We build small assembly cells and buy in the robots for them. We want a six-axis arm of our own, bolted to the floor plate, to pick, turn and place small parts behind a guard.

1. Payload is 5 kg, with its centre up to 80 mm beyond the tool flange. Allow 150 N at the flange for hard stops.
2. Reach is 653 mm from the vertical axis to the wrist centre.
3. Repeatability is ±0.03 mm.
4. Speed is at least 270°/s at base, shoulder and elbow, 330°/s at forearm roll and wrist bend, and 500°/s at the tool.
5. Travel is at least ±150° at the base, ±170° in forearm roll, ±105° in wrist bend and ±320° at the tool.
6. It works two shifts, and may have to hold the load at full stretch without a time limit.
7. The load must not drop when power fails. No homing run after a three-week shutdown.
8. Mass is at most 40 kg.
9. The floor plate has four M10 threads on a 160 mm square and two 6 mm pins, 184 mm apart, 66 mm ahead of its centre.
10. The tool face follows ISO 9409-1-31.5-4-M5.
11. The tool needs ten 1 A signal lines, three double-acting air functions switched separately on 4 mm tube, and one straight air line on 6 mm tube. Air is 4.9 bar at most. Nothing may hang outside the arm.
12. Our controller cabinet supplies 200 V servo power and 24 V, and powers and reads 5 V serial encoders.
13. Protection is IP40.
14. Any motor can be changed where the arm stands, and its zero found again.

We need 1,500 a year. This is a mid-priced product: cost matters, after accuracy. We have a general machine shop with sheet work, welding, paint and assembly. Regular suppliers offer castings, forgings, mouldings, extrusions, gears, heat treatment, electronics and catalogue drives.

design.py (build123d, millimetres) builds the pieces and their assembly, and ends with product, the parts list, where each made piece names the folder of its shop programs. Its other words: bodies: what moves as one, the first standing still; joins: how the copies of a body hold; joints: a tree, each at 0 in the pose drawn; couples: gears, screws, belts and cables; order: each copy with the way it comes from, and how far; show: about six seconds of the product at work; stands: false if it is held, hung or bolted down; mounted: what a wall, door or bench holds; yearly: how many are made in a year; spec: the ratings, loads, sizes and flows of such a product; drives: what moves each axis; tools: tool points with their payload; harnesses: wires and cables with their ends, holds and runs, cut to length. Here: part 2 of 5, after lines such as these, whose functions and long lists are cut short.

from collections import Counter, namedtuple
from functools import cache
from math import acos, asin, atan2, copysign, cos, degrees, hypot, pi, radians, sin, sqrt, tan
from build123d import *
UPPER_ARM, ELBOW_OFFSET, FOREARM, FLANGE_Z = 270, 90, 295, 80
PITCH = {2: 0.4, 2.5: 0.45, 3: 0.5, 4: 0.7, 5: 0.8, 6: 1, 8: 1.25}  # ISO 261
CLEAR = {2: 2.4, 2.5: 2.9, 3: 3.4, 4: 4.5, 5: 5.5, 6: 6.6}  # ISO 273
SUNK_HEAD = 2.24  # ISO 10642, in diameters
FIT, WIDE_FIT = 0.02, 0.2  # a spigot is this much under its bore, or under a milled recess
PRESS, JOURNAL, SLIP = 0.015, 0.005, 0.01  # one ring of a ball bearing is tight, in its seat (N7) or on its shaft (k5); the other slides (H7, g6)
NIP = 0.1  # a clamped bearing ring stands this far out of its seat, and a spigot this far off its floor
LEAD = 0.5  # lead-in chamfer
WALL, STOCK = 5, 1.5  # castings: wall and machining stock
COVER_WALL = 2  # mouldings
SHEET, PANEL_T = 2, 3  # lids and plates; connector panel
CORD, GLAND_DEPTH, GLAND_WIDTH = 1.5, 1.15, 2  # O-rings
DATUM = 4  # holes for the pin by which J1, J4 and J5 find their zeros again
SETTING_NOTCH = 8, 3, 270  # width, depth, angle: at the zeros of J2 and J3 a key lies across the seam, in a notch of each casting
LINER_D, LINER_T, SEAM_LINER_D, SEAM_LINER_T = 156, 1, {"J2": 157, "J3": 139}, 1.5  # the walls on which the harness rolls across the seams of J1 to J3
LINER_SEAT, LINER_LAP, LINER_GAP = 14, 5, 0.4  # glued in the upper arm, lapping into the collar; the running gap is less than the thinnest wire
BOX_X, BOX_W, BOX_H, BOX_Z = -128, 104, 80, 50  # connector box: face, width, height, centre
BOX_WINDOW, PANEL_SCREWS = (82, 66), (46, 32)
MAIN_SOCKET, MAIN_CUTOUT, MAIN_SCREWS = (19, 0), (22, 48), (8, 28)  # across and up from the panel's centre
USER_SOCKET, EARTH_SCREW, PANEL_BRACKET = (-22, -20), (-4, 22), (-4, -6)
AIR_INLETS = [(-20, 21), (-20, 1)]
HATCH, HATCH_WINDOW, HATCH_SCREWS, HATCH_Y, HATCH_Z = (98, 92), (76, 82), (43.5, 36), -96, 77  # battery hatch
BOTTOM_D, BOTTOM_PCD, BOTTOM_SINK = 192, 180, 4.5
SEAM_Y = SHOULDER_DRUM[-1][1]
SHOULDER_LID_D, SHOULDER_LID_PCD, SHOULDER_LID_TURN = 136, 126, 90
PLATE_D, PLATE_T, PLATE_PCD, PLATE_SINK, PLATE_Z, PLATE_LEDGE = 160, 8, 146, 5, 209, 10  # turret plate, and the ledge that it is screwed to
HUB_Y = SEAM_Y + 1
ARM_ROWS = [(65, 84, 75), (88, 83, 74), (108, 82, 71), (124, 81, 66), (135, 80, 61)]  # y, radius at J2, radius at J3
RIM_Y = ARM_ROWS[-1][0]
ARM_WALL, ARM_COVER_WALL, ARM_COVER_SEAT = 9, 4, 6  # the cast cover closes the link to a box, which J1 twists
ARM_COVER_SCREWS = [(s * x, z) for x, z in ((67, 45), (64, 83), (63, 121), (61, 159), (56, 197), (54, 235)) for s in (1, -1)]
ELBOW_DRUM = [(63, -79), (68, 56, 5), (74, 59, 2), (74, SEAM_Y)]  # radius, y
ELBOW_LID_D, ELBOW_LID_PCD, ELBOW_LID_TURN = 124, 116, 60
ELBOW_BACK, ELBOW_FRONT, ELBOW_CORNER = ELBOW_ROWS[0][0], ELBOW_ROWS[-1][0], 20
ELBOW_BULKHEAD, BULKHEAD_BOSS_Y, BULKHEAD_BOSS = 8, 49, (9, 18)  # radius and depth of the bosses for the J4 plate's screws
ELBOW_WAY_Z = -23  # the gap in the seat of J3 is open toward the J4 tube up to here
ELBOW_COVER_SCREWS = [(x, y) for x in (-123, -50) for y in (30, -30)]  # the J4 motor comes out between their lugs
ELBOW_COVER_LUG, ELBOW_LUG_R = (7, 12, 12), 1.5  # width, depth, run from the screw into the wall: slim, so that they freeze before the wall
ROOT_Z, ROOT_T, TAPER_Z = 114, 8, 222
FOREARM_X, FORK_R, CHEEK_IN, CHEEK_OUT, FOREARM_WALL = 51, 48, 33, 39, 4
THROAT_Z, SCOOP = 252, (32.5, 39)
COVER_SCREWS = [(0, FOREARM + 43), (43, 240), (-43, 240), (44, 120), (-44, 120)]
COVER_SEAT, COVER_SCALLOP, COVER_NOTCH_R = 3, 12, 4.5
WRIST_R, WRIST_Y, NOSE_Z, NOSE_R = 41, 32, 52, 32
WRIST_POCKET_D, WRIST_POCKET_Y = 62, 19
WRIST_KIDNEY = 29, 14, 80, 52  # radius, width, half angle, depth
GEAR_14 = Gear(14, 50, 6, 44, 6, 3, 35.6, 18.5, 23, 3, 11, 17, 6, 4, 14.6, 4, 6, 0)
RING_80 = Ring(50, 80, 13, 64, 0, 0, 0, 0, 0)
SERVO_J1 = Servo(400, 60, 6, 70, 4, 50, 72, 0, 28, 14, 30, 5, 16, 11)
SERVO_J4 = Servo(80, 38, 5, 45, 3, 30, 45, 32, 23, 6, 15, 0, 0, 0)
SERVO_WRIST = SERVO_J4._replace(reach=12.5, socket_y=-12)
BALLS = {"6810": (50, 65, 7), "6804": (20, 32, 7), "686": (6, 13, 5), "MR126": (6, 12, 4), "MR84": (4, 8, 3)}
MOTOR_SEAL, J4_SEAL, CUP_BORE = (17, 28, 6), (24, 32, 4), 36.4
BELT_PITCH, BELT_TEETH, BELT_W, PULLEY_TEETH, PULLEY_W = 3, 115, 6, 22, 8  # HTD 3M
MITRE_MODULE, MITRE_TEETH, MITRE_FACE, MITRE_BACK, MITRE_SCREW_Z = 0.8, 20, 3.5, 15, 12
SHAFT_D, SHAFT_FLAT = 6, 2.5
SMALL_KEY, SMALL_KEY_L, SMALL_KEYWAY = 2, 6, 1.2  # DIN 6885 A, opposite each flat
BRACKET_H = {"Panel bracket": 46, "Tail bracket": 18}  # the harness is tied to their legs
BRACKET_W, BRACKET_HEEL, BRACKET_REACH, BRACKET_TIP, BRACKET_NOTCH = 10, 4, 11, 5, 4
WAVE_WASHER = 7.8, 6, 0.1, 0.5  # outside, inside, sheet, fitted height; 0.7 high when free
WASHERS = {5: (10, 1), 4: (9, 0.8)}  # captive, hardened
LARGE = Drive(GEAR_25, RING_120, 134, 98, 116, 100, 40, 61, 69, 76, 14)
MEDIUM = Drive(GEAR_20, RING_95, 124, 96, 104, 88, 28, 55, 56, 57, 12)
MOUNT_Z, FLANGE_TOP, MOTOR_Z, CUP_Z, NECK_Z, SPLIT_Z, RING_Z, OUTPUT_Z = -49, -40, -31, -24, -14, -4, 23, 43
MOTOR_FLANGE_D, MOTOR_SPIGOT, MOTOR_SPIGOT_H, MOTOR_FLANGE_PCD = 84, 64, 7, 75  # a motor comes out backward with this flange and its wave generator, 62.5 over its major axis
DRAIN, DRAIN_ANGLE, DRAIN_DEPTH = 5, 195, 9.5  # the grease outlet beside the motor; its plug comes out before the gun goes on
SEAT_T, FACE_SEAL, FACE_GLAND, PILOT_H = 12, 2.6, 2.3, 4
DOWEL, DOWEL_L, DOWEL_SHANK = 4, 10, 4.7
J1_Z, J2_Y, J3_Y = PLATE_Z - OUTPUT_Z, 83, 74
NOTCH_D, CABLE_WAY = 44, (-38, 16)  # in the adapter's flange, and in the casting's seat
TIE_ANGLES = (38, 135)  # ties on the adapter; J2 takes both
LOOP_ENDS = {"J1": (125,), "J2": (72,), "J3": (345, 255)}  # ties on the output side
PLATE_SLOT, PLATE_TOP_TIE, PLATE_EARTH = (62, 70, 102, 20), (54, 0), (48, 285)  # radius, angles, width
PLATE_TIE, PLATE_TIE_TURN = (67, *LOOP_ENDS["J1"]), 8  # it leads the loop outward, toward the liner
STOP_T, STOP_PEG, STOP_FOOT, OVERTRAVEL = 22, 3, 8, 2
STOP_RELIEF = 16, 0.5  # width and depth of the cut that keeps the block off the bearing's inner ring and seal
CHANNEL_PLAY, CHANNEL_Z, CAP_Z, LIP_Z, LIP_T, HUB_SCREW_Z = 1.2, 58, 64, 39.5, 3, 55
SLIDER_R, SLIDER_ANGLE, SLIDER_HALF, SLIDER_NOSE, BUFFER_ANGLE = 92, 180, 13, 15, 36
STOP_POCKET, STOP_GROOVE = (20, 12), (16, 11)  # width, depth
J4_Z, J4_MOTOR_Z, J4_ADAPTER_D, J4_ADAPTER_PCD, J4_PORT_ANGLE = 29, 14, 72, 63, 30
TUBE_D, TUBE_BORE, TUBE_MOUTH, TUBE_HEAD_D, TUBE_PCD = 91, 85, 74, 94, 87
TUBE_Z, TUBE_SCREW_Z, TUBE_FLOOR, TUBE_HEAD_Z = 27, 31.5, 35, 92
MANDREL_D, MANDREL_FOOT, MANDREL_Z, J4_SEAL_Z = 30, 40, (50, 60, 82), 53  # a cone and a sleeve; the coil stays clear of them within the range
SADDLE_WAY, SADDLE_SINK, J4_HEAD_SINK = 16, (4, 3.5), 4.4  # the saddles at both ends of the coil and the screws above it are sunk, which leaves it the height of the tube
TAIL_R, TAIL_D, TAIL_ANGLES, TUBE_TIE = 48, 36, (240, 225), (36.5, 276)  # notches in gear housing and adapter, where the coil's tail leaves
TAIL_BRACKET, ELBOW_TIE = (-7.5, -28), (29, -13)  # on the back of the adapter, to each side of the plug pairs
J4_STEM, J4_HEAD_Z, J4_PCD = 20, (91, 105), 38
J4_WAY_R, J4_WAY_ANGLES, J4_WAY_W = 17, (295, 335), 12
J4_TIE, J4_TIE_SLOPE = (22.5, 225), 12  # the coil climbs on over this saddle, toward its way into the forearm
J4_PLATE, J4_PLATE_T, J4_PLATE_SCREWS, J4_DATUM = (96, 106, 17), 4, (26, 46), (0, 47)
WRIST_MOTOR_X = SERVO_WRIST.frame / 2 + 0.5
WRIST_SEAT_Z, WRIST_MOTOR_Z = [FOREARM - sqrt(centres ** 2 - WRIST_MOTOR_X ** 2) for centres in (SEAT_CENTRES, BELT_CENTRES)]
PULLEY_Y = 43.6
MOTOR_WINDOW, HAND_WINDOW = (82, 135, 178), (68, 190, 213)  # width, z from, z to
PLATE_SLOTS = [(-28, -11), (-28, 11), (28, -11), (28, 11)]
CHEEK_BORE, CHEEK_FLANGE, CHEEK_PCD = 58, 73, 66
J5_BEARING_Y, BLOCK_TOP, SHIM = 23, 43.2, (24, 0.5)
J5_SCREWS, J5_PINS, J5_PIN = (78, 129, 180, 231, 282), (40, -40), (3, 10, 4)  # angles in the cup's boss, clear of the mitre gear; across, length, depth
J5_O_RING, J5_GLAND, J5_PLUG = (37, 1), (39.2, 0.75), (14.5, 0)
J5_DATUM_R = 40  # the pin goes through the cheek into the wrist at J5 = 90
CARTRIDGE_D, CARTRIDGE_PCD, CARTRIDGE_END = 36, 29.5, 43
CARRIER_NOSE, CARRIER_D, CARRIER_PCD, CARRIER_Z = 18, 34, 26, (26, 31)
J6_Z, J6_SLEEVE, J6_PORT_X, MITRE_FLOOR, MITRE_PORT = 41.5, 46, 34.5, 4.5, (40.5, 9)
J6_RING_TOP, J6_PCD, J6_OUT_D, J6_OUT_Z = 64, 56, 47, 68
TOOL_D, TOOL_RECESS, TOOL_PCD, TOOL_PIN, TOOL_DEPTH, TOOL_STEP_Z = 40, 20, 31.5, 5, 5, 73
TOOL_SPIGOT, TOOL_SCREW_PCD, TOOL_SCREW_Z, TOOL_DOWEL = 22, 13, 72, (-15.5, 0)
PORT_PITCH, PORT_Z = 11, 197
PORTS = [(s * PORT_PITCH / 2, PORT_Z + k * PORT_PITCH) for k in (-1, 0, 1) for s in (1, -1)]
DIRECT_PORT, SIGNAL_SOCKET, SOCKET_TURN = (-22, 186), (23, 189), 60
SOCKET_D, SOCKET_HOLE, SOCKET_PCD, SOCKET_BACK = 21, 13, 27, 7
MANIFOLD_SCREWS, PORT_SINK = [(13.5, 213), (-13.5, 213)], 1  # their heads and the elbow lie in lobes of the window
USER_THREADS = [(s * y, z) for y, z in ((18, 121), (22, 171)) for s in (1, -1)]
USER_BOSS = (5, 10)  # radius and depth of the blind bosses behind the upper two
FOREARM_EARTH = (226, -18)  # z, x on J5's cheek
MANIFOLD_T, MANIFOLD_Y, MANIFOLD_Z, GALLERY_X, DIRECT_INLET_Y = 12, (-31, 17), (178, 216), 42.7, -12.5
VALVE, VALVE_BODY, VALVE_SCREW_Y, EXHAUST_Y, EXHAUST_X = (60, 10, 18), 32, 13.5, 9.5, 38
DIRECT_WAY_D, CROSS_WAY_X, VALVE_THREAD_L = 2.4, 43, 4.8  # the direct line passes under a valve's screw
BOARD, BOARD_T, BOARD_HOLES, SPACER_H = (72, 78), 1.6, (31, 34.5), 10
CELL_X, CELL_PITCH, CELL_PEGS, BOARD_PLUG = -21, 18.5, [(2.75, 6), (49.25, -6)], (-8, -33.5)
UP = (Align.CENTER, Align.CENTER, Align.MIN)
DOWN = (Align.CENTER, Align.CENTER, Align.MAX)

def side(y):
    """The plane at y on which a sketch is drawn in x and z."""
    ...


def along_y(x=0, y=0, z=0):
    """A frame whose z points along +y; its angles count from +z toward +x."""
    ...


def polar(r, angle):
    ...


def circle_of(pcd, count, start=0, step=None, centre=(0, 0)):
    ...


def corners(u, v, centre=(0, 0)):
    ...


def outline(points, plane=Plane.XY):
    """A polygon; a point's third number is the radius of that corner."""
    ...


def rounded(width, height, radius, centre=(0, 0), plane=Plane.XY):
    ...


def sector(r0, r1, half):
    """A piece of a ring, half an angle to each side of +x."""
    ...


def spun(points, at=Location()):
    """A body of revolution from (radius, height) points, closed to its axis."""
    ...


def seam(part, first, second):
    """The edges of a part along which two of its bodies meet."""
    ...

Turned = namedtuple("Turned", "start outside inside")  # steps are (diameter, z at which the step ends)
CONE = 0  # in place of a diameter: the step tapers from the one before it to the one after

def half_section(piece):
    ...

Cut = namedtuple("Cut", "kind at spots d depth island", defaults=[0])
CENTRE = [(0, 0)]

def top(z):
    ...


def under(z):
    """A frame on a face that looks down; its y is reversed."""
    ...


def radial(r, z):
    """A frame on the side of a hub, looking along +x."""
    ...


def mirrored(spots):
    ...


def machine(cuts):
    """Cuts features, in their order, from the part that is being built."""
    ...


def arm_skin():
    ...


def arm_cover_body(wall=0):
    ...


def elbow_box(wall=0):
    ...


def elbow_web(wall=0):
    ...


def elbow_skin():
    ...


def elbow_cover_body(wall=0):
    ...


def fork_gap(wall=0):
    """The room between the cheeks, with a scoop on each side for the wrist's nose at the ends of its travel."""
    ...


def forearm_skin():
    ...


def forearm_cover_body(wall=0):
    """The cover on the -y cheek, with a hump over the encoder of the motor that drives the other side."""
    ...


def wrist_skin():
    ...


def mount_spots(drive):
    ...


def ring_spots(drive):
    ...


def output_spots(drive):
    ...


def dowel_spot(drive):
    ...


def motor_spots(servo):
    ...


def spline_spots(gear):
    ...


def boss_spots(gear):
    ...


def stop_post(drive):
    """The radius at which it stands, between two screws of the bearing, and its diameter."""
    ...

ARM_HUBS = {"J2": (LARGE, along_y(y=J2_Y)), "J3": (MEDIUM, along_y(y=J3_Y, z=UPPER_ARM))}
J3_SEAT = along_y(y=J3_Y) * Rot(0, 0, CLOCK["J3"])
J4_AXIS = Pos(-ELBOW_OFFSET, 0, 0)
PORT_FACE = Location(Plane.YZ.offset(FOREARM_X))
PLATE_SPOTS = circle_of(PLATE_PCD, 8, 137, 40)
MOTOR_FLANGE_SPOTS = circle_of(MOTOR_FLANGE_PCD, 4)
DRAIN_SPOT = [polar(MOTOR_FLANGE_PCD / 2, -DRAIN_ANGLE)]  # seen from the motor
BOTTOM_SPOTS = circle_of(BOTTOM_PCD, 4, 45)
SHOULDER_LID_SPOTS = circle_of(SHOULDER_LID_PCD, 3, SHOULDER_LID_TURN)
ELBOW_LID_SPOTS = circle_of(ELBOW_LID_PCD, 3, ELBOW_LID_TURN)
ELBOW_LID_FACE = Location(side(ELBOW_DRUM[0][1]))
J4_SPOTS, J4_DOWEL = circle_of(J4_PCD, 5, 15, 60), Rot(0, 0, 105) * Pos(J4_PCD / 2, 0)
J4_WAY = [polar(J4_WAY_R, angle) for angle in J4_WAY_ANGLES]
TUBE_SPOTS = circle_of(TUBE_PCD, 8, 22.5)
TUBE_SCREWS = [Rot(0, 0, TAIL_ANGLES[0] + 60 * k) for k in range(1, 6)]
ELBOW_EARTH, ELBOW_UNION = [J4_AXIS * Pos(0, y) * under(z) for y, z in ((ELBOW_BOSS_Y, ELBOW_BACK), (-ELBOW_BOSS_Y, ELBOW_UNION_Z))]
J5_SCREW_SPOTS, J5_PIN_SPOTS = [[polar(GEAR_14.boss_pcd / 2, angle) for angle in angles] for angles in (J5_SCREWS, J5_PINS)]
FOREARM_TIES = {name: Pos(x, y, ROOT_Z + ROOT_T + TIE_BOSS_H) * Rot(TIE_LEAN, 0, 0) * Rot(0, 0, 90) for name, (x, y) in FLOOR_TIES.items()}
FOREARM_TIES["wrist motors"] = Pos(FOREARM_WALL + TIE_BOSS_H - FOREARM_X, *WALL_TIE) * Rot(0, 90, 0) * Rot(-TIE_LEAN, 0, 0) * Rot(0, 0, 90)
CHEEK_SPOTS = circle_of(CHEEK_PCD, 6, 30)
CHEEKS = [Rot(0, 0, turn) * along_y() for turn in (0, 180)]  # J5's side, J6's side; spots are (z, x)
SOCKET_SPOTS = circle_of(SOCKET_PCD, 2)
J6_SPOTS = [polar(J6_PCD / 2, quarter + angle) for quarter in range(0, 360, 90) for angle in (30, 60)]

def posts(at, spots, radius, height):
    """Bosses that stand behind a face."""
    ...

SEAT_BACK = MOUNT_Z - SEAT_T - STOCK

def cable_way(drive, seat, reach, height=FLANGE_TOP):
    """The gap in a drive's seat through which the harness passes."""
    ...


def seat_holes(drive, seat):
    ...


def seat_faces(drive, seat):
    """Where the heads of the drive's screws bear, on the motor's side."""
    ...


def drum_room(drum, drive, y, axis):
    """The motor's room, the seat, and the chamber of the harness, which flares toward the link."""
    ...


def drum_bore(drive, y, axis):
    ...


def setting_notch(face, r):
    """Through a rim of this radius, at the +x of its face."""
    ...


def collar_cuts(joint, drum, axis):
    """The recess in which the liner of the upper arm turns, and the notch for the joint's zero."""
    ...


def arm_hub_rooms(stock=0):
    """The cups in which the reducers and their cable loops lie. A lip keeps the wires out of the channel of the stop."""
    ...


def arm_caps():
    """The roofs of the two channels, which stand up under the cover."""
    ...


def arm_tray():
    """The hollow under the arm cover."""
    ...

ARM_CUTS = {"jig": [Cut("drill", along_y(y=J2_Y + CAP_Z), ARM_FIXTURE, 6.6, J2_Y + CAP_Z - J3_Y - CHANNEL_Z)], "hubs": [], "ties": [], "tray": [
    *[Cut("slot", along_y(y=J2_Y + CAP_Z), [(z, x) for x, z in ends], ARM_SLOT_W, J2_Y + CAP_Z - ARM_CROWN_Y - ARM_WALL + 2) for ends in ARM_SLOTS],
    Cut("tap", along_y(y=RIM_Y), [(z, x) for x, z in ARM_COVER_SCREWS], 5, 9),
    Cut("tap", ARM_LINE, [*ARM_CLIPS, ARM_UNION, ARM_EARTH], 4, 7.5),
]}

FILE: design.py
for (joint, (drive, hub)), hub_r in zip(ARM_HUBS.items(), ARM_ROWS[0][1:]):
    roof, hub_rim = hub * top(CAP_Z), hub * Rot(0, 0, SETTING_NOTCH[2]) * under(HUB_Y - hub.position.Y)
    ARM_CUTS["hubs"] += [Cut("pocket", hub_rim, CENTRE, SEAM_LINER_D[joint], LINER_SEAT), setting_notch(hub_rim, hub_r)]
    ARM_CUTS["hubs"] += [Cut("seat", hub * under(OUTPUT_Z), CENTRE, drive.pilot_d, CAP_Z - OUTPUT_Z + 1), Cut("ream", hub * under(OUTPUT_Z), dowel_spot(drive), DOWEL, 7)]
    ARM_CUTS["ties"].append(Cut("tap", hub * under(OUTPUT_Z), [polar(drive.loop_r, -angle) for angle in LOOP_ENDS[joint]], 3, 6.8))
    ARM_CUTS["tray"] += [
        Cut("drill", roof, output_spots(drive), CLEAR[drive.ring.screw], CAP_Z - OUTPUT_Z),
        Cut("spot", roof, output_spots(drive), WASHERS[drive.ring.screw][0] + 1, CAP_Z - HUB_SCREW_Z),
    ]


def make_upper_arm():
    with BuildPart() as arm:
        add(arm_skin())
        add(arm_tray(), mode=Mode.SUBTRACT)
        add(arm_caps())
        add(arm_hub_rooms(), mode=Mode.SUBTRACT)
        for cuts in ARM_CUTS.values():
            machine(cuts)
    return arm.part


def elbow_cover_lug(x, y):
    width, depth, run = ELBOW_COVER_LUG
    with BuildPart() as lug:
        with BuildSketch(Plane.XY.offset(ELBOW_BACK)):
            SlotCenterPoint((x + copysign(run / 2, x + ELBOW_OFFSET), y), (x, y), width)
        extrude(amount=depth, taper=1)
        fillet(lug.edges().group_by(Axis.Z)[-1], ELBOW_LUG_R)
    return lug.part


@cache
def elbow_room():
    r, tube = MEDIUM.flange_d / 2 + WALL - 1, TUBE_D / 2 + 2
    box, lugs = elbow_box(WALL - 0.5), [elbow_cover_lug(x, y) for x, y in ELBOW_COVER_SCREWS]
    with BuildPart() as room:
        add(box)
        add(lugs, mode=Mode.SUBTRACT)
        fillet([e for lug in lugs for e in seam(room, box, lug) if (e @ 0.5).Z > ELBOW_BACK + 0.1], ELBOW_LUG_R)
        split(bisect_by=Plane.XY.offset(ELBOW_FRONT - ELBOW_BULKHEAD), keep=Keep.BOTTOM)
        add(elbow_web(WALL))
        add(spun([(r, J3_Y + SEAT_BACK - 0.5), (r, SEAM_Y)], along_y()) - spun([(tube, J4_MOTOR_Z), (tube, TUBE_HEAD_Z)], J4_AXIS), mode=Mode.SUBTRACT)
        add(drum_room(ELBOW_DRUM, MEDIUM, J3_Y, along_y()))
        add(cable_way(MEDIUM, J3_SEAT, r + 4, ELBOW_WAY_Z))
        add(posts(J4_AXIS * top(ELBOW_FRONT), corners(J4_PLATE_SCREWS[0], BULKHEAD_BOSS_Y), *BULKHEAD_BOSS), mode=Mode.SUBTRACT)
        add(posts(ELBOW_LID_FACE, ELBOW_LID_SPOTS, 5.5, 12), mode=Mode.SUBTRACT)
        add([*posts(ELBOW_EARTH, CENTRE, 8, 13), spun([(8.5, -13, 2), (8.5, 0)], ELBOW_UNION)], mode=Mode.SUBTRACT)
    return room.part


ELBOW_CUTS = {
    "drive": [drum_bore(MEDIUM, J3_Y, along_y()), seat_holes(MEDIUM, J3_SEAT), *collar_cuts("J3", ELBOW_DRUM, along_y())],
    "lid": [seat_faces(MEDIUM, J3_SEAT), Cut("tap", ELBOW_LID_FACE, ELBOW_LID_SPOTS, 3, 7)],
    "front": [
        Cut("seat", J4_AXIS * top(ELBOW_FRONT), CENTRE, TUBE_HEAD_D, ELBOW_FRONT - TUBE_HEAD_Z + 4),
        Cut("tap", J4_AXIS * top(ELBOW_FRONT), corners(*J4_PLATE_SCREWS), 4, 13),
    ],
    "back": [Cut("tap", under(ELBOW_BACK), ELBOW_COVER_SCREWS, 3, 7), *[Cut("tap", boss, CENTRE, 4, 8) for boss in (ELBOW_EARTH, ELBOW_UNION)]],
}


def make_elbow_housing():
    with BuildPart() as elbow:
        add(elbow_skin())
        add(elbow_room(), mode=Mode.SUBTRACT)
        for cuts in ELBOW_CUTS.values():
            machine(cuts)
    return elbow.part


def forearm_windows(reach=CHEEK_OUT + 1):
    with BuildPart() as windows:
        for width, z0, z1 in (MOTOR_WINDOW, HAND_WINDOW):
            extrude(rounded(width, z1 - z0, 4, (0, (z0 + z1) / 2), side(0)), reach, both=True)
    return windows.part


@cache
def forearm_room():
    floor = ROOT_Z + ROOT_T
    with BuildPart() as room:
        extrude(rounded(2 * (FOREARM_X - FOREARM_WALL), 2 * CHEEK_IN, 2, plane=Plane.XY.offset(floor)), THROAT_Z - FOREARM_WALL - 0.5 - floor)
        add(fork_gap(FOREARM_WALL), mode=Mode.SUBTRACT)
        add(posts(PORT_FACE, USER_THREADS[2:], *USER_BOSS), mode=Mode.SUBTRACT)
        add([spun([(6, -15), (5, 0)], face) for face in FOREARM_TIES.values()], mode=Mode.SUBTRACT)
        add(forearm_windows())
    return room.part


def cheek_cuts(cheek):
    face = cheek * top(CHEEK_OUT)
    through = CHEEK_OUT - CHEEK_IN
    return [
        Cut("seat", face, [(FOREARM, 0)], CHEEK_BORE, through + 1),
        Cut("thread", face * Pos(FOREARM, 0), CHEEK_SPOTS, 3, through),
        Cut("thread", face * Pos(WRIST_SEAT_Z, WRIST_MOTOR_X), PLATE_SLOTS, 3, through),
        Cut("thread", face, [(z, x) for x, z in COVER_SCREWS[:3]], 3, through + 0.5),
        Cut("tap", face, [(z, x) for x, z in COVER_SCREWS[3:]], 3, through + 0.5),
    ]


FOREARM_CUTS = {
    "left": [
        *cheek_cuts(CHEEKS[0]),
        Cut("thread", CHEEKS[0] * top(CHEEK_OUT), [FOREARM_EARTH], 4, CHEEK_OUT - CHEEK_IN),
        Cut("ream", CHEEKS[0] * top(CHEEK_OUT), [(FOREARM, J5_DATUM_R)], DATUM, CHEEK_OUT - CHEEK_IN + 1),
    ],
    "right": cheek_cuts(CHEEKS[1]),
    "root": [
        Cut("tap", under(J4_HEAD_Z[1] + 0.2), mirrored(J4_SPOTS), 4, 11.5),
        Cut("ream", J4_DOWEL * under(J4_HEAD_Z[1] + 0.2), CENTRE, DOWEL, 6),
        Cut("slot", under(J4_HEAD_Z[1] + 0.2), mirrored(J4_WAY), J4_WAY_W, 17.5),
    ],
    "ports": [
        Cut("window", PORT_FACE, [PORTS[0], PORTS[-1]], PORT_PITCH, FOREARM_WALL + 0.5),
        *[Cut("slot", PORT_FACE, [port, screw], 8, PORT_SINK) for port, screw in zip(PORTS[-2:], MANIFOLD_SCREWS)],
        Cut("slot", PORT_FACE, [PORTS[3], DIRECT_PORT], 16, PORT_SINK),
        Cut("drill", PORT_FACE, [DIRECT_PORT], 10, FOREARM_WALL),
        Cut("drill", PORT_FACE, [SIGNAL_SOCKET], SOCKET_HOLE, FOREARM_WALL),
        Cut("drill", PORT_FACE, MANIFOLD_SCREWS, CLEAR[3], FOREARM_WALL),
        Cut("thread", PORT_FACE * Pos(*SIGNAL_SOCKET) * Rot(0, 0, SOCKET_TURN), SOCKET_SPOTS, 2.5, FOREARM_WALL),
        Cut("tap", PORT_FACE, USER_THREADS[:2], 4, 8),
        Cut("tap", PORT_FACE, USER_THREADS[2:], 4, 6.5),
        Cut("spot", PORT_FACE, USER_THREADS, 7, 0.4),
    ],
    "ties": [Cut("tap", face, CENTRE, 3, 6.3) for face in FOREARM_TIES.values()],
}


def make_forearm():
    with BuildPart() as forearm:
        add(forearm_skin())
        add(forearm_room(), mode=Mode.SUBTRACT)
        for cuts in FOREARM_CUTS.values():
            machine(cuts)
    return forearm.part


J5_BOSS_Y = WRIST_Y - GEAR_14.depth
J5_SPIGOT_Y = J5_BOSS_Y + GEAR_14.boss_t - 0.3
J6_PORT = radial(J6_PORT_X, J6_Z - GEAR_14.width - 1.5)
WRIST_CUTS = {
    "left": [
        Cut("seat", along_y(y=WRIST_Y), CENTRE, BALLS["6810"][1] - PRESS, WRIST_Y - J5_BEARING_Y),
        Cut("pocket", along_y(y=J5_BEARING_Y), CENTRE, 60, 1),
        Cut("pocket", along_y(y=J5_BEARING_Y - 1), CENTRE, 38, J5_BEARING_Y - 1 - J5_SPIGOT_Y),
        Cut("pocket", along_y(y=J5_SPIGOT_Y), CENTRE, 38, J5_SPIGOT_Y - J5_BOSS_Y, GEAR_14.bore - FIT),
        Cut("pocket", along_y(y=J5_BOSS_Y), CENTRE, 38, 1, GEAR_14.boss + 1),  # room for the cup's bottom to flex
        Cut("pocket", along_y(y=J5_SPIGOT_Y), CENTRE, BALLS["MR84"][1] + SLIP, J5_SPIGOT_Y - J5_BOSS_Y + WAVE_WASHER[3]),  # the bearing floats on a wave washer
        Cut("tap", along_y(y=J5_BOSS_Y), J5_SCREW_SPOTS, GEAR_14.boss_screw, 10.2),
        Cut("drill", along_y(y=J5_BOSS_Y), J5_PIN_SPOTS, J5_PIN[0], J5_PIN[2]),
        Cut("ream", along_y(y=WRIST_Y), [(J5_DATUM_R, 0)], DATUM, 5),
    ],
    "right": [
        Cut("seat", CHEEKS[1] * top(WRIST_POCKET_Y), CENTRE, CARTRIDGE_D, WRIST_POCKET_Y - MITRE_BACK),
        Cut("pocket", CHEEKS[1] * top(MITRE_BACK), CENTRE, CARRIER_NOSE + 1, MITRE_BACK - 2),
        Cut("tap", CHEEKS[1] * top(MITRE_BACK), circle_of(CARTRIDGE_PCD, 4, 45), 3, 7),
    ],
    "nose": [
        Cut("pocket", top(NOSE_Z), CENTRE, J6_SLEEVE + 2 * GLAND_WIDTH, GLAND_DEPTH),
        Cut("seat", top(NOSE_Z - GLAND_DEPTH), CENTRE, J6_SLEEVE, NOSE_Z - GLAND_DEPTH - 35),
        Cut("pocket", top(35), CENTRE, CARRIER_D + 1, 35 - CARRIER_Z[0]),
        Cut("seat", top(CARRIER_Z[0]), CENTRE, CARRIER_NOSE, CARRIER_Z[0] - MITRE_FLOOR),
        Cut("tap", top(CARRIER_Z[0]), circle_of(CARRIER_PCD, 4, 45), 3, 6),
        Cut("tap", top(NOSE_Z), J6_SPOTS, 3, 6.5),
    ],
    "port": [
        Cut("tap", J6_PORT, CENTRE, 4, 7.5),  # key hole for the J6 wave generator, then grease port
        Cut("drill", J6_PORT, CENTRE, 2.8, J6_PORT_X - CARRIER_D / 2),
        Cut("tap", radial(*MITRE_PORT), CENTRE, 4, 7.5),  # grease port of the mitre gears
        Cut("drill", radial(*MITRE_PORT), CENTRE, 2.8, MITRE_PORT[0] - CARRIER_NOSE / 2 + 0.5),
    ],
}


def wrist_pocket():
    """The recess on the bevel side, and a deep kidney in it that lightens the heel."""
    r, width, half, depth = WRIST_KIDNEY
    with BuildPart() as pocket:
        with BuildSketch(Plane.XY.offset(WRIST_Y + 3)):
            SlotArc(Edge.make_circle(r, start_angle=180 - half, end_angle=180 + half), width)
        extrude(amount=-depth, taper=2)
        add(spun([(WRIST_POCKET_D / 2 - 1, WRIST_POCKET_Y, 3), (WRIST_POCKET_D / 2, WRIST_Y + 3)]))
    return CHEEKS[1] * pocket.part


def make_wrist_housing():
    with BuildPart() as wrist:
        add(wrist_skin())
        add(wrist_pocket(), mode=Mode.SUBTRACT)
        for cuts in WRIST_CUTS.values():
            machine(cuts)
    return wrist.part


# ---------------------------------------------------------------- Covers

Cover = namedtuple("Cover", "body wall at spots screw well height")
ARM_COVER = Cover(arm_cover_body, ARM_COVER_WALL, along_y(y=RIM_Y), [(z, x) for x, z in ARM_COVER_SCREWS], 5, 10, 26)
ELBOW_COVER = Cover(elbow_cover_body, COVER_WALL, under(ELBOW_BACK), ELBOW_COVER_SCREWS, 3, 7, 26)
FOREARM_COVER = Cover(forearm_cover_body, COVER_WALL, Location(side(-CHEEK_OUT)), COVER_SCREWS, 3, 8, 30)


def cover_wells(cover):
    """The recesses in which a cover's screws sit."""
    hole, r = CLEAR[cover.screw] / 2, cover.well / 2
    return [spun([(hole, 0), (hole + 0.05, COVER_SEAT), (r, COVER_SEAT), (r + 1, cover.height)], cover.at * Pos(u, v)) for u, v in cover.spots]


def cover_room(cover):
    r = cover.well / 2 + 0.8 * cover.wall
    with BuildPart() as room:
        add(cover.body(cover.wall))
        add([spun([(r, -3), (r + 1.2, cover.height)], cover.at * Pos(u, v)) for u, v in cover.spots], mode=Mode.SUBTRACT)
    return room.part


def moulded(cover):
    with BuildPart() as shell:
        add(cover.body())
        add(cover_room(cover), mode=Mode.SUBTRACT)
        add(cover_wells(cover), mode=Mode.SUBTRACT)
    return shell.part


def arm_cover_wells():
    r = ARM_COVER.well / 2
    return [spun([(r + 0.2, ARM_COVER_SEAT + STOCK), (r + 1, ARM_COVER.height)], ARM_COVER.at * Pos(u, v)) for u, v in ARM_COVER.spots]


ARM_COVER_CUTS = [
    Cut("drill", ARM_COVER.at * top(ARM_COVER_SEAT + STOCK), ARM_COVER.spots, CLEAR[ARM_COVER.screw], ARM_COVER_SEAT + STOCK),
    Cut("spot", ARM_COVER.at * top(ARM_COVER_SEAT + STOCK), ARM_COVER.spots, ARM_COVER.well, STOCK),
]


def make_arm_cover():
    with BuildPart() as shell:
        add(arm_cover_body())
        add(cover_room(ARM_COVER), mode=Mode.SUBTRACT)
        add(arm_cover_wells(), mode=Mode.SUBTRACT)
        machine(ARM_COVER_CUTS)
    return shell.part


def make_elbow_cover():
    return moulded(ELBOW_COVER)


def make_forearm_cover():
    return moulded(FOREARM_COVER)


# ---------------------------------------------------------------- Turned pieces: steps, then holes

def turned(steps, cuts=()):
    with BuildPart() as piece:
        revolve(half_section(steps), Axis.Z)
        machine(cuts)
    return piece.part

def motor_adapter(drive):
    """A cup that stands the reducer off its seat, so that the harness has a deep chamber to roll in."""
    gear, ring = drive.gear, drive.ring
    floor, head = -gear.width - gear.screw - 0.5, ring.outer_pcd + 2 * ring.screw
    necked = head > drive.neck_d
    outside = [(drive.flange_d - WIDE_FIT, FLANGE_TOP), *([(drive.neck_d, NECK_Z), (head, SPLIT_Z)] if necked else [(drive.neck_d, SPLIT_Z)])]
    inside = [(MOTOR_FLANGE_D + 2, CUP_Z), (MOTOR_SPIGOT + 2 * GLAND_DEPTH, CUP_Z + GLAND_WIDTH + 0.2), (MOTOR_SPIGOT, floor), (gear.od, SPLIT_Z)]
    edge = Rot(0, 0, DRAIN_ANGLE) * Pos((MOTOR_SPIGOT + LEAD) / 2, 0, floor - LEAD / 2) * Rot(0, -45, 0)
    cross_way = Cut("drill", edge * top(LEAD), CENTRE, 3.5, (MOTOR_FLANGE_PCD - MOTOR_SPIGOT) / sqrt(2))  # to the outlet, where that lies outside the gear chamber
    return Turned(MOUNT_Z, outside, inside), [
        Cut("thread" if necked else "tap", top(SPLIT_Z), ring_spots(drive), ring.screw, SPLIT_Z - NECK_Z),
        Cut("pocket", under(MOUNT_Z), [((drive.neck_d + NOTCH_D + 1) / 2, 0)], NOTCH_D, FLANGE_TOP - MOUNT_Z + 0.5),  # the harness passes here
        Cut("thread", under(MOUNT_Z), mirrored(mount_spots(drive)), 5, FLANGE_TOP - MOUNT_Z),
        Cut("thread", under(MOUNT_Z), [polar(drive.tie_r, -angle) for angle in TIE_ANGLES[:1 + necked]], 3, FLANGE_TOP - MOUNT_Z),
        Cut("thread", under(CUP_Z), MOTOR_FLANGE_SPOTS, 4, floor - CUP_Z) if necked else Cut("tap", under(CUP_Z), MOTOR_FLANGE_SPOTS, 4, 8.2),
        Cut("tap", under(CUP_Z), DRAIN_SPOT, DRAIN, DRAIN + 0.5),  # the plug seats at the end of its thread
        Cut("drill", under(CUP_Z), DRAIN_SPOT, DRAIN - PITCH[DRAIN], DRAIN_DEPTH),
        *[cross_way] * (gear.od < MOTOR_FLANGE_PCD),
    ]


def motor_flange():
    outside = [(MOTOR_FLANGE_D, CUP_Z), (MOTOR_SPIGOT - FIT, CUP_Z + MOTOR_SPIGOT_H)]
    return Turned(MOTOR_Z, outside, [(SERVO_J1.pilot, MOTOR_Z + 3.5), (MOTOR_SEAL[1], CUP_Z + MOTOR_SPIGOT_H)]), [
        Cut("drill", under(MOTOR_Z), MOTOR_FLANGE_SPOTS, CLEAR[4], CUP_Z - MOTOR_Z),
        Cut("drill", under(MOTOR_Z), DRAIN_SPOT, CLEAR[DRAIN], CUP_Z - MOTOR_Z),  # the plug of the grease outlet comes out through it
        Cut("thread", under(MOTOR_Z), motor_spots(SERVO_J1), SERVO_J1.screw, CUP_Z - MOTOR_Z),
    ]


def gear_housing(drive):
    gear, ring = drive.gear, drive.ring
    inside = [(gear.od + 2 * GLAND_WIDTH, SPLIT_Z + GLAND_DEPTH), (gear.od, 0), (round(gear.pitch_d + 3), RING_Z - FACE_GLAND),
              (drive.seal + 2 * FACE_SEAL, RING_Z - 0.5), (ring.pitch_d + 3, RING_Z), (ring.od, RING_Z + 3)]
    return Turned(SPLIT_Z, [(ring.od + 4, RING_Z + 3)], inside), [
        Cut("drill", under(SPLIT_Z), ring_spots(drive), CLEAR[ring.screw], RING_Z - SPLIT_Z),
        Cut("tap", under(0), spline_spots(gear), gear.screw, 7.5),
    ]


def output_hub(drive):
    gear, ring = drive.gear, drive.ring
    flange, low, high = RING_Z + ring.width, gear.depth - 3, OUTPUT_Z + PILOT_H
    outside = [(gear.bore - FIT, gear.depth), (gear.boss, flange - 8), (ring.bore - FIT, flange), (ring.inner_pcd + 13, OUTPUT_Z), (drive.pilot_d - FIT, high)]
    return Turned(low, outside, []), [
        Cut("drill", top(OUTPUT_Z), output_spots(drive), CLEAR[ring.screw], OUTPUT_Z - flange),
        Cut("ream", top(OUTPUT_Z), dowel_spot(drive), DOWEL, OUTPUT_Z - flange + 1),
        Cut("tap", top(high), CENTRE, 6, 7.5),  # grease way into the cup
        Cut("drill", top(high), CENTRE, 6 - PITCH[6], high - low),
        Cut("tap", under(gear.depth), boss_spots(gear), gear.boss_screw, 1.8 * gear.boss_screw),
    ]


def shaft_cap():
    return Turned(0, [(20, 3)], [(CLEAR[4], 3)]), []


def tail_notch(z, angle, depth):
    return Cut("pocket", under(z), [polar(TAIL_R, -angle)], TAIL_D, depth + 0.5)


def j4_adapter():
    split_z, floor = J4_Z + SPLIT_Z, J4_Z - GEAR_14.width - 3.5
    return Turned(J4_MOTOR_Z, [(J4_ADAPTER_D, split_z)], [(SERVO_J4.pilot, floor), (GEAR_14.od, split_z)]), [
        Cut("drill", under(J4_MOTOR_Z), circle_of(J4_ADAPTER_PCD, 4), CLEAR[3], split_z - J4_MOTOR_Z),
        Cut("thread", under(J4_MOTOR_Z), motor_spots(SERVO_J4), SERVO_J4.screw, floor - J4_MOTOR_Z),
        Cut("tap", under(J4_MOTOR_Z), mirrored([TAIL_BRACKET, ELBOW_TIE]), 3, 7),
        tail_notch(J4_MOTOR_Z, TAIL_ANGLES[1], split_z - J4_MOTOR_Z),
        Cut("thread", Rot(0, 0, J4_PORT_ANGLE) * Location(Plane.YZ.offset(J4_ADAPTER_D / 2)), [(0, J4_Z - GEAR_14.width - 1.5)], 4, 12),  # key hole for the wave generator, then grease port
    ]


def j4_tube():
    """Open below, so that the coil of the harness is wound and tied in view before the gear housing closes it."""
    seat, rim = ELBOW_FRONT - RING_80.width, ELBOW_FRONT - NIP
    return Turned(TUBE_Z, [(TUBE_D, TUBE_HEAD_Z), (TUBE_HEAD_D - FIT, rim)], [(TUBE_BORE, TUBE_HEAD_Z), (TUBE_MOUTH, seat), (RING_80.od, rim)]), [
        Cut("tap", top(rim), TUBE_SPOTS, 3, 9),
        *[Cut("sink", turn * radial(TUBE_D / 2, TUBE_SCREW_Z), CENTRE, 3, (TUBE_D - TUBE_BORE) / 2 + 0.5) for turn in TUBE_SCREWS],
    ]


def j4_gear_housing():
    low = J4_Z + SPLIT_Z
    outside = [(TUBE_D, TUBE_Z), (TUBE_BORE - FIT, TUBE_FLOOR), (GEAR_14.od, TUBE_FLOOR + 4), *zip((MANDREL_FOOT, CONE, MANDREL_D), MANDREL_Z)]
    inside = [(GEAR_14.od + 2 * GLAND_WIDTH, low + GLAND_DEPTH), (GEAR_14.od, J4_Z), (CUP_BORE, J4_SEAL_Z - J4_SEAL[2]), (J4_SEAL[1], J4_SEAL_Z), (J4_SEAL[0] + 1, MANDREL_Z[-1])]
    return Turned(low, outside, inside), [
        Cut("tap", under(J4_Z), spline_spots(GEAR_14), 3, 7),
        Cut("tap", under(low), circle_of(J4_ADAPTER_PCD, 4), 3, 6),
        Cut("thread", under(low), mirrored([polar(*TUBE_TIE)]), 3, TUBE_FLOOR - low),
        tail_notch(low, TAIL_ANGLES[0], TUBE_FLOOR - low),
        Cut("slot", Rot(0, 0, TUBE_TIE[1]) * top(TUBE_FLOOR), [(TUBE_TIE[0] + 1, v) for v in (-14, 2)], SADDLE_WAY, SADDLE_SINK[0]),  # it runs out into the notch
        *[Cut("tap", turn * radial(TUBE_BORE / 2, TUBE_SCREW_Z), CENTRE, 3, 5.8) for turn in TUBE_SCREWS],
    ]


def j4_shaft():
    boss, (low, high) = J4_Z + GEAR_14.depth, J4_HEAD_Z
    outside = [(GEAR_14.bore - FIT, boss), (J4_SEAL[0], J4_SEAL_Z + 3), (J4_STEM, low), (RING_80.bore + 8, ELBOW_FRONT - RING_80.width), (RING_80.bore - FIT, high)]
    return Turned(boss - 2.5, outside, []), [
        Cut("drill", top(high), J4_SPOTS, CLEAR[4], high - low),
        Cut("slot", top(high), J4_WAY, J4_WAY_W, high - low + 0.5),
        Cut("ream", J4_DOWEL * top(high), CENTRE, DOWEL, 5),
        Cut("spot", under(low), mirrored(J4_SPOTS), 8, J4_HEAD_SINK),
        Cut("tap", under(boss), boss_spots(GEAR_14), GEAR_14.boss_screw, 6.2),
        Cut("slot", Rot(0, 0, J4_TIE[1]) * under(low), [(J4_TIE[0] + 2, v) for v in (-3, 3)], SADDLE_WAY, SADDLE_SINK[1]),
        Cut("tap", under(low + SADDLE_SINK[1]), mirrored([polar(*J4_TIE)]), 3, 6.5),
    ]


def j5_trunnion():
    bore, _, width = BALLS["6810"]
    outside = [(bore - SLIP, J5_BEARING_Y + width), (bore + 4, CHEEK_IN), (CHEEK_BORE - FIT, CHEEK_OUT), (CHEEK_FLANGE, CHEEK_OUT + 3)]
    return Turned(J5_BEARING_Y, outside, [(CUP_BORE, WRIST_Y - J5_GLAND[1]), (J5_GLAND[0], WRIST_Y), (GEAR_14.od, CHEEK_OUT + 3)]), [
        Cut("drill", top(CHEEK_OUT + 3), CHEEK_SPOTS, CLEAR[3], 3),
        Cut("tap", top(WRIST_Y), spline_spots(GEAR_14), 3, 5.8),
    ]


def j5_bearing_block():
    low, (_, seat, seat_w) = WRIST_Y + GEAR_14.width, BALLS["MR126"]
    return Turned(low, [(GEAR_14.od - FIT, BLOCK_TOP)], [(J5_GLAND[0], low + J5_GLAND[1]), (seat + FIT, low + 0.3 + seat_w), (10, BLOCK_TOP)]), [
        Cut("drill", top(BLOCK_TOP), spline_spots(GEAR_14), CLEAR[3], BLOCK_TOP - low),
        Cut("thread", top(BLOCK_TOP), [J5_PLUG], 3, BLOCK_TOP - low),  # grease port; its plug seats by its head, short of the wave generator
    ]


def fork_cap():
    return Turned(CHEEK_IN, [(CHEEK_BORE - FIT, CHEEK_OUT), (CHEEK_FLANGE, CHEEK_OUT + 3), (40, BLOCK_TOP)], [(BALLS["6804"][1] - PRESS, CHEEK_OUT + 3), (29, BLOCK_TOP)]), [
        Cut("drill", top(CHEEK_OUT + 3), CHEEK_SPOTS, CLEAR[3], 3),
    ]


SHIM_Y = CHEEK_OUT + 3 - BALLS["6804"][2] - SHIM[1]


def bevel_cartridge():
    neck, (_, seat, seat_w) = BALLS["6804"][0], BALLS["686"]
    outside = [(CARTRIDGE_D - FIT, MITRE_BACK + 6), (neck + 3, SHIM_Y), (neck - SLIP, CARTRIDGE_END)]
    return Turned(MITRE_BACK, outside, [(seat + SLIP, MITRE_BACK + seat_w), (11, CARTRIDGE_END - seat_w), (seat + SLIP, CARTRIDGE_END)]), [
        Cut("drill", under(MITRE_BACK), circle_of(CARTRIDGE_PCD, 4, 45), CLEAR[3], 6),
    ]


def bevel_carrier():
    (low, high), (_, seat, seat_w) = CARRIER_Z, BALLS["686"]
    return Turned(MITRE_BACK, [(CARRIER_NOSE - FIT, low), (CARRIER_D, high)], [(seat + SLIP, MITRE_BACK + seat_w), (11, high - seat_w), (seat + SLIP, high)]), [
        Cut("drill", top(high), circle_of(CARRIER_PCD, 4, 45), CLEAR[3], high - low),
    ]


def flat(z):
    """The flat on which a set screw bears."""
    r = (SHAFT_D + WIDE_FIT) / 2
    return Cut("slot", radial(r, 0), [(-5, z), (5, z)], 4, r - SHAFT_FLAT)


def small_key_seat(z):
    return Rot(0, 0, 180) * radial(SHAFT_D / 2 - SMALL_KEYWAY, z)


def keyway(z):
    run, depth = (SMALL_KEY_L - SMALL_KEY) / 2, SMALL_KEYWAY + WIDE_FIT / 2
    return Cut("slot", small_key_seat(0) * top(depth), [(0, z - run), (0, z + run)], SMALL_KEY, depth)


J5_HUB_Y, J6_HUB_Z, PULLEY_MID = WRIST_Y - 2, J6_Z - GEAR_14.width - 1.5, PULLEY_Y + PULLEY_W / 2  # set screws
J5_KEY_Y, J6_KEY_Z, MITRE_KEY_Z = WRIST_Y + 1, J6_Z - 5, 11


def j5_shaft():
    collar_y, (tip, _, tip_l) = WRIST_Y + GEAR_14.width, BALLS["MR84"]
    outside = [(tip + JOURNAL, J5_BOSS_Y + tip_l), (SHAFT_D, collar_y - 0.3), (8, collar_y + 0.3), (SHAFT_D + JOURNAL, PULLEY_Y + PULLEY_W)]
    return Turned(J5_BOSS_Y, outside, []), [flat(J5_HUB_Y), flat(PULLEY_MID), keyway(J5_KEY_Y), keyway(PULLEY_MID)]


def cross_shaft():
    outside = [(SHAFT_D + JOURNAL, CARTRIDGE_END), (8, PULLEY_Y), (SHAFT_D, PULLEY_Y + PULLEY_W)]
    return Turned(7, outside, []), [flat(MITRE_SCREW_Z), flat(PULLEY_MID), keyway(MITRE_KEY_Z), keyway(PULLEY_MID)]


def j6_shaft():
    outside = [(SHAFT_D + JOURNAL, CARRIER_Z[1]), (8, J6_Z - GEAR_14.width - GEAR_14.hub_h), (SHAFT_D, J6_Z)]
    return Turned(7, outside, []), [flat(MITRE_SCREW_Z), flat(J6_HUB_Z), keyway(MITRE_KEY_Z), keyway(J6_KEY_Z)]


def tool_flange():
    outside = [(TOOL_SPIGOT - FIT, J6_OUT_Z), (J6_OUT_D - 1, TOOL_STEP_Z), (TOOL_D - FIT, FLANGE_Z)]
    return Turned(J6_OUT_Z - 2 + NIP, outside, [(5, TOOL_SCREW_Z), (TOOL_RECESS - 1, FLANGE_Z - TOOL_DEPTH), (TOOL_RECESS, FLANGE_Z)]), [
        Cut("drill", top(TOOL_SCREW_Z), circle_of(TOOL_SCREW_PCD, 6), CLEAR[3], TOOL_SCREW_Z - J6_OUT_Z + 2),
        Cut("tap", top(FLANGE_Z), circle_of(TOOL_PCD, 4, 45), 5, 7),
        Cut("ream", top(FLANGE_Z), [(TOOL_PCD / 2, 0)], TOOL_PIN, TOOL_DEPTH),  # J6 is zeroed by a gauge from this hole to a milled flank of the wrist
        Cut("ream", under(J6_OUT_Z), [TOOL_DOWEL], DOWEL, 6),
    ]


def make_large_motor_adapter():
    return turned(*motor_adapter(LARGE))


def make_medium_motor_adapter():
    return turned(*motor_adapter(MEDIUM))


def make_large_gear_housing():
    return turned(*gear_housing(LARGE))


def make_medium_gear_housing():
    return turned(*gear_housing(MEDIUM))


def make_large_output_hub():
    return turned(*output_hub(LARGE))


def make_medium_output_hub():
    return turned(*output_hub(MEDIUM))


def make_shaft_cap():
    return turned(*shaft_cap())


def make_motor_flange():
    return turned(*motor_flange())


def make_j4_adapter():
    return turned(*j4_adapter())


def make_j4_tube():
    return turned(*j4_tube())


def make_j4_gear_housing():
    return turned(*j4_gear_housing())


def make_j4_shaft():
    return turned(*j4_shaft())


def make_j5_trunnion():
    return turned(*j5_trunnion())


def make_j5_bearing_block():
    return turned(*j5_bearing_block())


def make_fork_cap():
    return turned(*fork_cap())


def make_bevel_cartridge():
    return turned(*bevel_cartridge())


def make_bevel_carrier():
    return turned(*bevel_carrier())


def make_j5_shaft():
    return turned(*j5_shaft())


def make_cross_shaft():
    return turned(*cross_shaft())


def make_j6_shaft():
    return turned(*j6_shaft())


def make_tool_flange():
    return turned(*tool_flange())


MANIFOLD_X = FOREARM_X - FOREARM_WALL
MANIFOLD_FACE = Location(Plane.YZ.offset(MANIFOLD_X))
VALVE_FACE = Location(Plane((MANIFOLD_X - MANIFOLD_T, 0, 0), x_dir=(0, -1, 0), z_dir=(-1, 0, 0)))
VALVE_SPOTS = [(0, z) for _, z in PORTS[::2]]
VALVE_SCREWS = [(s * VALVE_SCREW_Y, z) for _, z in VALVE_SPOTS for s in (1, -1)]
INLET_SPOTS = [(GALLERY_X, 0), (GALLERY_X, -DIRECT_INLET_Y)]
MANIFOLD_PLUG = Location(side(MANIFOLD_Y[0])) * Pos(CROSS_WAY_X, DIRECT_PORT[1])
EXHAUST_SPOTS = [(s * EXHAUST_Y, z) for _, z in VALVE_SPOTS for s in (1, -1)]
GALLERY_L = PORTS[-1][1] + 1.5 - MANIFOLD_Z[0]
MANIFOLD_CUTS = {
    "outlets": [
        Cut("drill", MANIFOLD_FACE, PORTS, 2, MANIFOLD_T),
        Cut("tap", MANIFOLD_FACE, [*PORTS, DIRECT_PORT], 5, 4.5),
        Cut("tap", MANIFOLD_FACE, MANIFOLD_SCREWS, 3, 7),
    ],
    "valves": [
        Cut("drill", VALVE_FACE, VALVE_SPOTS, 2, GALLERY_X - MANIFOLD_X + MANIFOLD_T),
        Cut("drill", VALVE_FACE, EXHAUST_SPOTS, 2, EXHAUST_X - MANIFOLD_X + MANIFOLD_T),
        Cut("tap", VALVE_FACE, VALVE_SCREWS, 2, VALVE_THREAD_L),
    ],
    "end": [
        Cut("drill", under(MANIFOLD_Z[0]), [INLET_SPOTS[0], (EXHAUST_X, EXHAUST_Y), (EXHAUST_X, -EXHAUST_Y)], 3, GALLERY_L),  # supply, and two exhausts into the forearm
        Cut("drill", under(MANIFOLD_Z[0]), INLET_SPOTS[1:], DIRECT_WAY_D, DIRECT_PORT[1] + 2 - MANIFOLD_Z[0]),
        Cut("tap", under(MANIFOLD_Z[0]), INLET_SPOTS, 5, 4.2),
    ],
    "side": [  # the direct line crosses to its outlet here, and is plugged
        Cut("tap", MANIFOLD_PLUG, CENTRE, 4, 5),
        Cut("drill", MANIFOLD_PLUG, CENTRE, DIRECT_WAY_D, DIRECT_INLET_Y - MANIFOLD_Y[0]),
    ],
}


def make_manifold():
    (y0, y1), (z0, z1) = MANIFOLD_Y, MANIFOLD_Z
    with BuildPart() as block:
        with Locations((MANIFOLD_X - MANIFOLD_T, y0, z0)):
            Box(MANIFOLD_T, y1 - y0, z1 - z0, align=Align.MIN)
        for cuts in MANIFOLD_CUTS.values():
            machine(cuts)
    return block.part


# ---------------------------------------------------------------- Flat pieces

def lid(diameter, spots):
    with BuildPart() as disc:
        with BuildSketch():
            Circle(diameter / 2)
            with Locations(*spots):
                Circle(CLEAR[3] / 2, mode=Mode.SUBTRACT)
        extrude(amount=SHEET)
    return disc.part


def make_shoulder_lid():
    return lid(SHOULDER_LID_D, SHOULDER_LID_SPOTS)


def make_elbow_lid():
    return lid(ELBOW_LID_D, ELBOW_LID_SPOTS)


def plate(face, thickness, cuts=()):
    with BuildPart() as piece:
        extrude(face, thickness)
        machine(cuts)
    return piece.part


BOARD_SPOTS = corners(*BOARD_HOLES)


def battery_hatch():
    with BuildSketch() as blank:
        RectangleRounded(*HATCH, 6)
        with Locations(*corners(*HATCH_SCREWS), *BOARD_SPOTS):
            Circle(CLEAR[3] / 2, mode=Mode.SUBTRACT)
    return blank.face(), SHEET, []


def connector_panel():
    """Seen from outside, with y down."""
    main, user, earth = mirrored([MAIN_SOCKET, USER_SOCKET, EARTH_SCREW])
    with BuildSketch() as blank:
        RectangleRounded(BOX_W, BOX_H, 10)
        with Locations(main):
            RectangleRounded(*MAIN_CUTOUT, 2, mode=Mode.SUBTRACT)
        with Locations(user):
            Circle(SOCKET_HOLE / 2, mode=Mode.SUBTRACT)
        with Locations(*mirrored(AIR_INLETS)):
            Circle(5.2, mode=Mode.SUBTRACT)
        with Locations(*corners(*PANEL_SCREWS)):
            Circle(CLEAR[4] / 2, mode=Mode.SUBTRACT)
    return blank.face(), PANEL_T, [
        Cut("thread", top(PANEL_T), [earth], 4, PANEL_T),
        Cut("thread", top(PANEL_T), [*corners(*MAIN_SCREWS, main), *mirrored([PANEL_BRACKET])], 3, PANEL_T),
        Cut("thread", top(PANEL_T) * Pos(*user), SOCKET_SPOTS, 2.5, PANEL_T),
    ]


def turret_plate(stock=0):
    r, start, end, width = PLATE_SLOT
    with BuildSketch() as blank:
        Circle((PLATE_D - WIDE_FIT) / 2 + stock)
        Circle(LARGE.pilot_d / 2 - stock, mode=Mode.SUBTRACT)
        SlotArc(Edge.make_circle(r, start_angle=start, end_angle=end), width, mode=Mode.SUBTRACT)
    return blank.face(), PLATE_T, [
        Cut("drill", top(PLATE_T), [*PLATE_SPOTS, *output_spots(LARGE)], CLEAR[5], PLATE_T),
        Cut("thread", top(PLATE_T), [polar(*PLATE_TIE), polar(*PLATE_TOP_TIE)], 3, PLATE_T),
        Cut("thread", top(PLATE_T), [polar(*PLATE_EARTH)], 4, PLATE_T),
        Cut("spot", under(0), mirrored(PLATE_SPOTS), 9.5, PLATE_SINK),
        Cut("ream", under(0), dowel_spot(LARGE), DOWEL, 6),
        Cut("seat", under(0), CENTRE, LARGE.pilot_d, PLATE_T + 0.3),
    ]


def stop_block(drive):
    """Its two pegs stand in counterbores of the bearing, so that the screws take no shear."""
    ring, feet, (r, post), shoulder = drive.ring, ring_spots(drive)[:2], stop_post(drive), STOP_PEG + STOP_FOOT
    span = 2 * feet[1][1]
    with BuildSketch() as blank:
        SlotCenterPoint((r, 0), feet[1], drive.stop_w)
    return blank.face(), STOP_T, [
        *[Cut("pocket", under(0), [foot], span + 4, STOP_PEG, ring.head - 0.1) for foot in feet],
        Cut("groove", under(STOP_PEG), circle_of(ring.pitch_d + 3 - STOP_RELIEF[0], 3, -22.5, 22.5), *STOP_RELIEF),
        Cut("pocket", top(STOP_T), [(r, 0)], span + drive.stop_w + 2, STOP_T - shoulder, post),
        Cut("drill", top(shoulder), feet, CLEAR[ring.screw], shoulder),
        Cut("spot", top(shoulder), feet, ring.head - 0.5, ring.screw),
    ]


def stop_slider():
    half, body = STOP_POCKET[0] / 2 - 0.3, STOP_POCKET[1] + 0.5
    with BuildSketch() as blank:
        add(sector(SLIDER_R - half, SLIDER_R + half, SLIDER_HALF))
        fillet(blank.vertices(), 2)
    return blank.face(), STOP_T, [Cut("pocket", top(STOP_T), [(SLIDER_R, 0)], 52, STOP_T - body, SLIDER_NOSE)]


def j4_plate():
    with BuildSketch() as blank:
        RectangleRounded(*J4_PLATE)
        Circle(RING_80.pitch_d / 2 + 3, mode=Mode.SUBTRACT)
    return blank.face(), J4_PLATE_T, [
        Cut("sink", top(J4_PLATE_T), TUBE_SPOTS, 3, J4_PLATE_T),
        Cut("sink", top(J4_PLATE_T), corners(*J4_PLATE_SCREWS), 4, J4_PLATE_T),
        # a cheek of the forearm is turned against a pin here; the coil, seen through the notch of its tail, tells the turn
        Cut("ream", top(J4_PLATE_T), [J4_DATUM], DATUM, J4_PLATE_T + 1),
    ]


def motor_plate():
    with BuildSketch() as blank:
        RectangleRounded(68, SERVO_WRIST.frame + 2, 8)
        Circle(SERVO_WRIST.pilot / 2 + 0.1, mode=Mode.SUBTRACT)
        with Locations(*motor_spots(SERVO_WRIST)):
            Circle(CLEAR[3] / 2, mode=Mode.SUBTRACT)
        with Locations(*PLATE_SLOTS):
            SlotCenterToCenter(3, CLEAR[3], mode=Mode.SUBTRACT)
    return blank.face(), SHEET, []


def make_bottom_plate():
    return lid(BOTTOM_D - 1, BOTTOM_SPOTS)


def make_battery_hatch():
    return plate(*battery_hatch())


def make_connector_panel():
    return plate(*connector_panel())


def make_turret_plate():
    with BuildPart() as disc:
        add(plate(*turret_plate()))
        chamfer(disc.faces().sort_by(Axis.Z)[0].outer_wire().edges(), LEAD)
    return disc.part


def make_j4_plate():
    return plate(*j4_plate())


def make_motor_plate():
    return plate(*motor_plate())


def make_j2_stop_block():
    return plate(*stop_block(LARGE))


def make_j3_stop_block():
    return plate(*stop_block(MEDIUM))


def make_stop_slider():
    return plate(*stop_slider())


def tie_bracket(height):
    """An angle on one screw. The harness runs along its leg, and the tie lies in two notches."""
    inside = BRACKET_REACH - SHEET
    with BuildPart() as bracket:
        section = [(-BRACKET_HEEL, 0), (BRACKET_REACH, 0, 2 * SHEET), (BRACKET_REACH, height), (inside, height), (inside, SHEET, SHEET), (-BRACKET_HEEL, SHEET)]
        extrude(outline(section, Plane.XZ), BRACKET_W / 2, both=True)
        fillet(bracket.edges().filter_by(Axis.X).group_by(Axis.Z)[-1] + bracket.edges().filter_by(Axis.Z).group_by(Axis.X)[0], SHEET)
        with BuildSketch(Plane.YZ.offset(inside)):
            with Locations(*[(s * BRACKET_W / 2, height - BRACKET_TIP) for s in (1, -1)]):
                Circle(BRACKET_NOTCH / 2)
        extrude(amount=SHEET, mode=Mode.SUBTRACT)
        Hole(CLEAR[3] / 2)
    return bracket.part


def make_panel_bracket():
    return tie_bracket(BRACKET_H["Panel bracket"])


def make_tail_bracket():
    return tie_bracket(BRACKET_H["Tail bracket"])


def make_battery_board():
    with BuildPart() as board:
        with BuildSketch():
            Rectangle(*BOARD)
            with Locations(*corners(*BOARD_HOLES)):
                Circle(1.6, mode=Mode.SUBTRACT)
            with Locations(*[(CELL_X + u, k * CELL_PITCH + v) for k in (-1, 0, 1) for u, v in CELL_PEGS]):
                Circle(1.3, mode=Mode.SUBTRACT)
        extrude(amount=BOARD_T)
    return board.part


# ---------------------------------------------------------------- Bought parts

def hex_socket(plane, across, depth):
    """Sinks a key socket into the part that is being built."""
    extrude(outline(circle_of(across / cos(pi / 6), 6), plane), -depth, mode=Mode.SUBTRACT)


def make_cap_screw(d, length):
    head, key = {2: (3.8, 1.5), 2.5: (4.5, 2), 3: (5.5, 2.5), 4: (7, 3), 5: (8.5, 4), 6: (10, 5)}[d]
    with BuildPart() as screw:
        add(spun([(0.39 * d, -length), (d / 2, 0.12 * d - length), (d / 2, 0), (head / 2, 0), (head / 2, 0.9 * d), (head / 2 - 0.1 * d, d)]))
        hex_socket(Plane.XY.offset(d), key, 0.55 * d)
    return screw.part


def make_button_screw(d, length):
    with BuildPart() as screw:
        add(spun([(0.39 * d, -length), (d / 2, 0.12 * d - length), (d / 2, 0), (0.95 * d, 0), (0.95 * d, 0.08 * d), (0.75 * d, 0.38 * d, 0.5 * d), (0.42 * d, 0.55 * d)]))
        hex_socket(Plane.XY.offset(0.55 * d), {2.5: 1.5, 3: 2, 4: 2.5}[d], 0.35 * d)
    return screw.part


def make_set_screw(d, length):
    with BuildPart() as screw:
        add(spun([(d / 3, -length), (d / 2, d / 6 - length), (d / 2, 0)]))
        hex_socket(Plane.XY, d / 2, length / 2)
    return screw.part


def make_washer_screw(d, length):
    across, thickness = WASHERS[d]
    with BuildPart() as screw:
        add(top(thickness) * make_cap_screw(d, length))
        Cylinder(across / 2, thickness, align=UP)
    return screw.part


def make_sunk_screw(d, length):
    head = SUNK_HEAD * d / 2
    with BuildPart() as screw:
        add(spun([(0.39 * d, -length), (d / 2, 0.12 * d - length), (d / 2, d / 2 - head), (head, 0)]))
        hex_socket(Plane.XY, {3: 2, 4: 2.5}[d], 0.4 * d)
    return screw.part


def make_dowel():
    """Its upper half is relieved to a diamond, which bears only across y: it clocks a link, and leaves the centring to the pilot."""
    r = DOWEL / 2 + 0.005  # m6
    with BuildPart() as pin:
        add(spun([(r - 0.3, 0), (r, 0.6), (r, DOWEL_SHANK), (r - SLIP, DOWEL_SHANK + 0.3), (r - SLIP, DOWEL_L - 0.6), (r - 0.3, DOWEL_L)]))
        for s in (1, -1):
            extrude(outline([(s * 0.3, -2.3), (s * 1.6, 0), (s * 0.3, 2.3), (s * 3, 2.3), (s * 3, -2.3)], Plane.XY.offset(DOWEL_SHANK)), DOWEL_L, mode=Mode.SUBTRACT)
    return pin.part


def make_spring_pin():
    (d, length, _), wall = J5_PIN, 0.6
    with BuildPart() as pin:
        Cylinder(d / 2, length, align=DOWN)
        chamfer(pin.edges().filter_by(GeomType.CIRCLE), 0.6, wall / 2)
        Hole(d / 2 - wall)
        with Locations((0, -d / 2, 0)):
            Box(0.12 * d, d, length, align=DOWN, mode=Mode.SUBTRACT)
    return pin.part
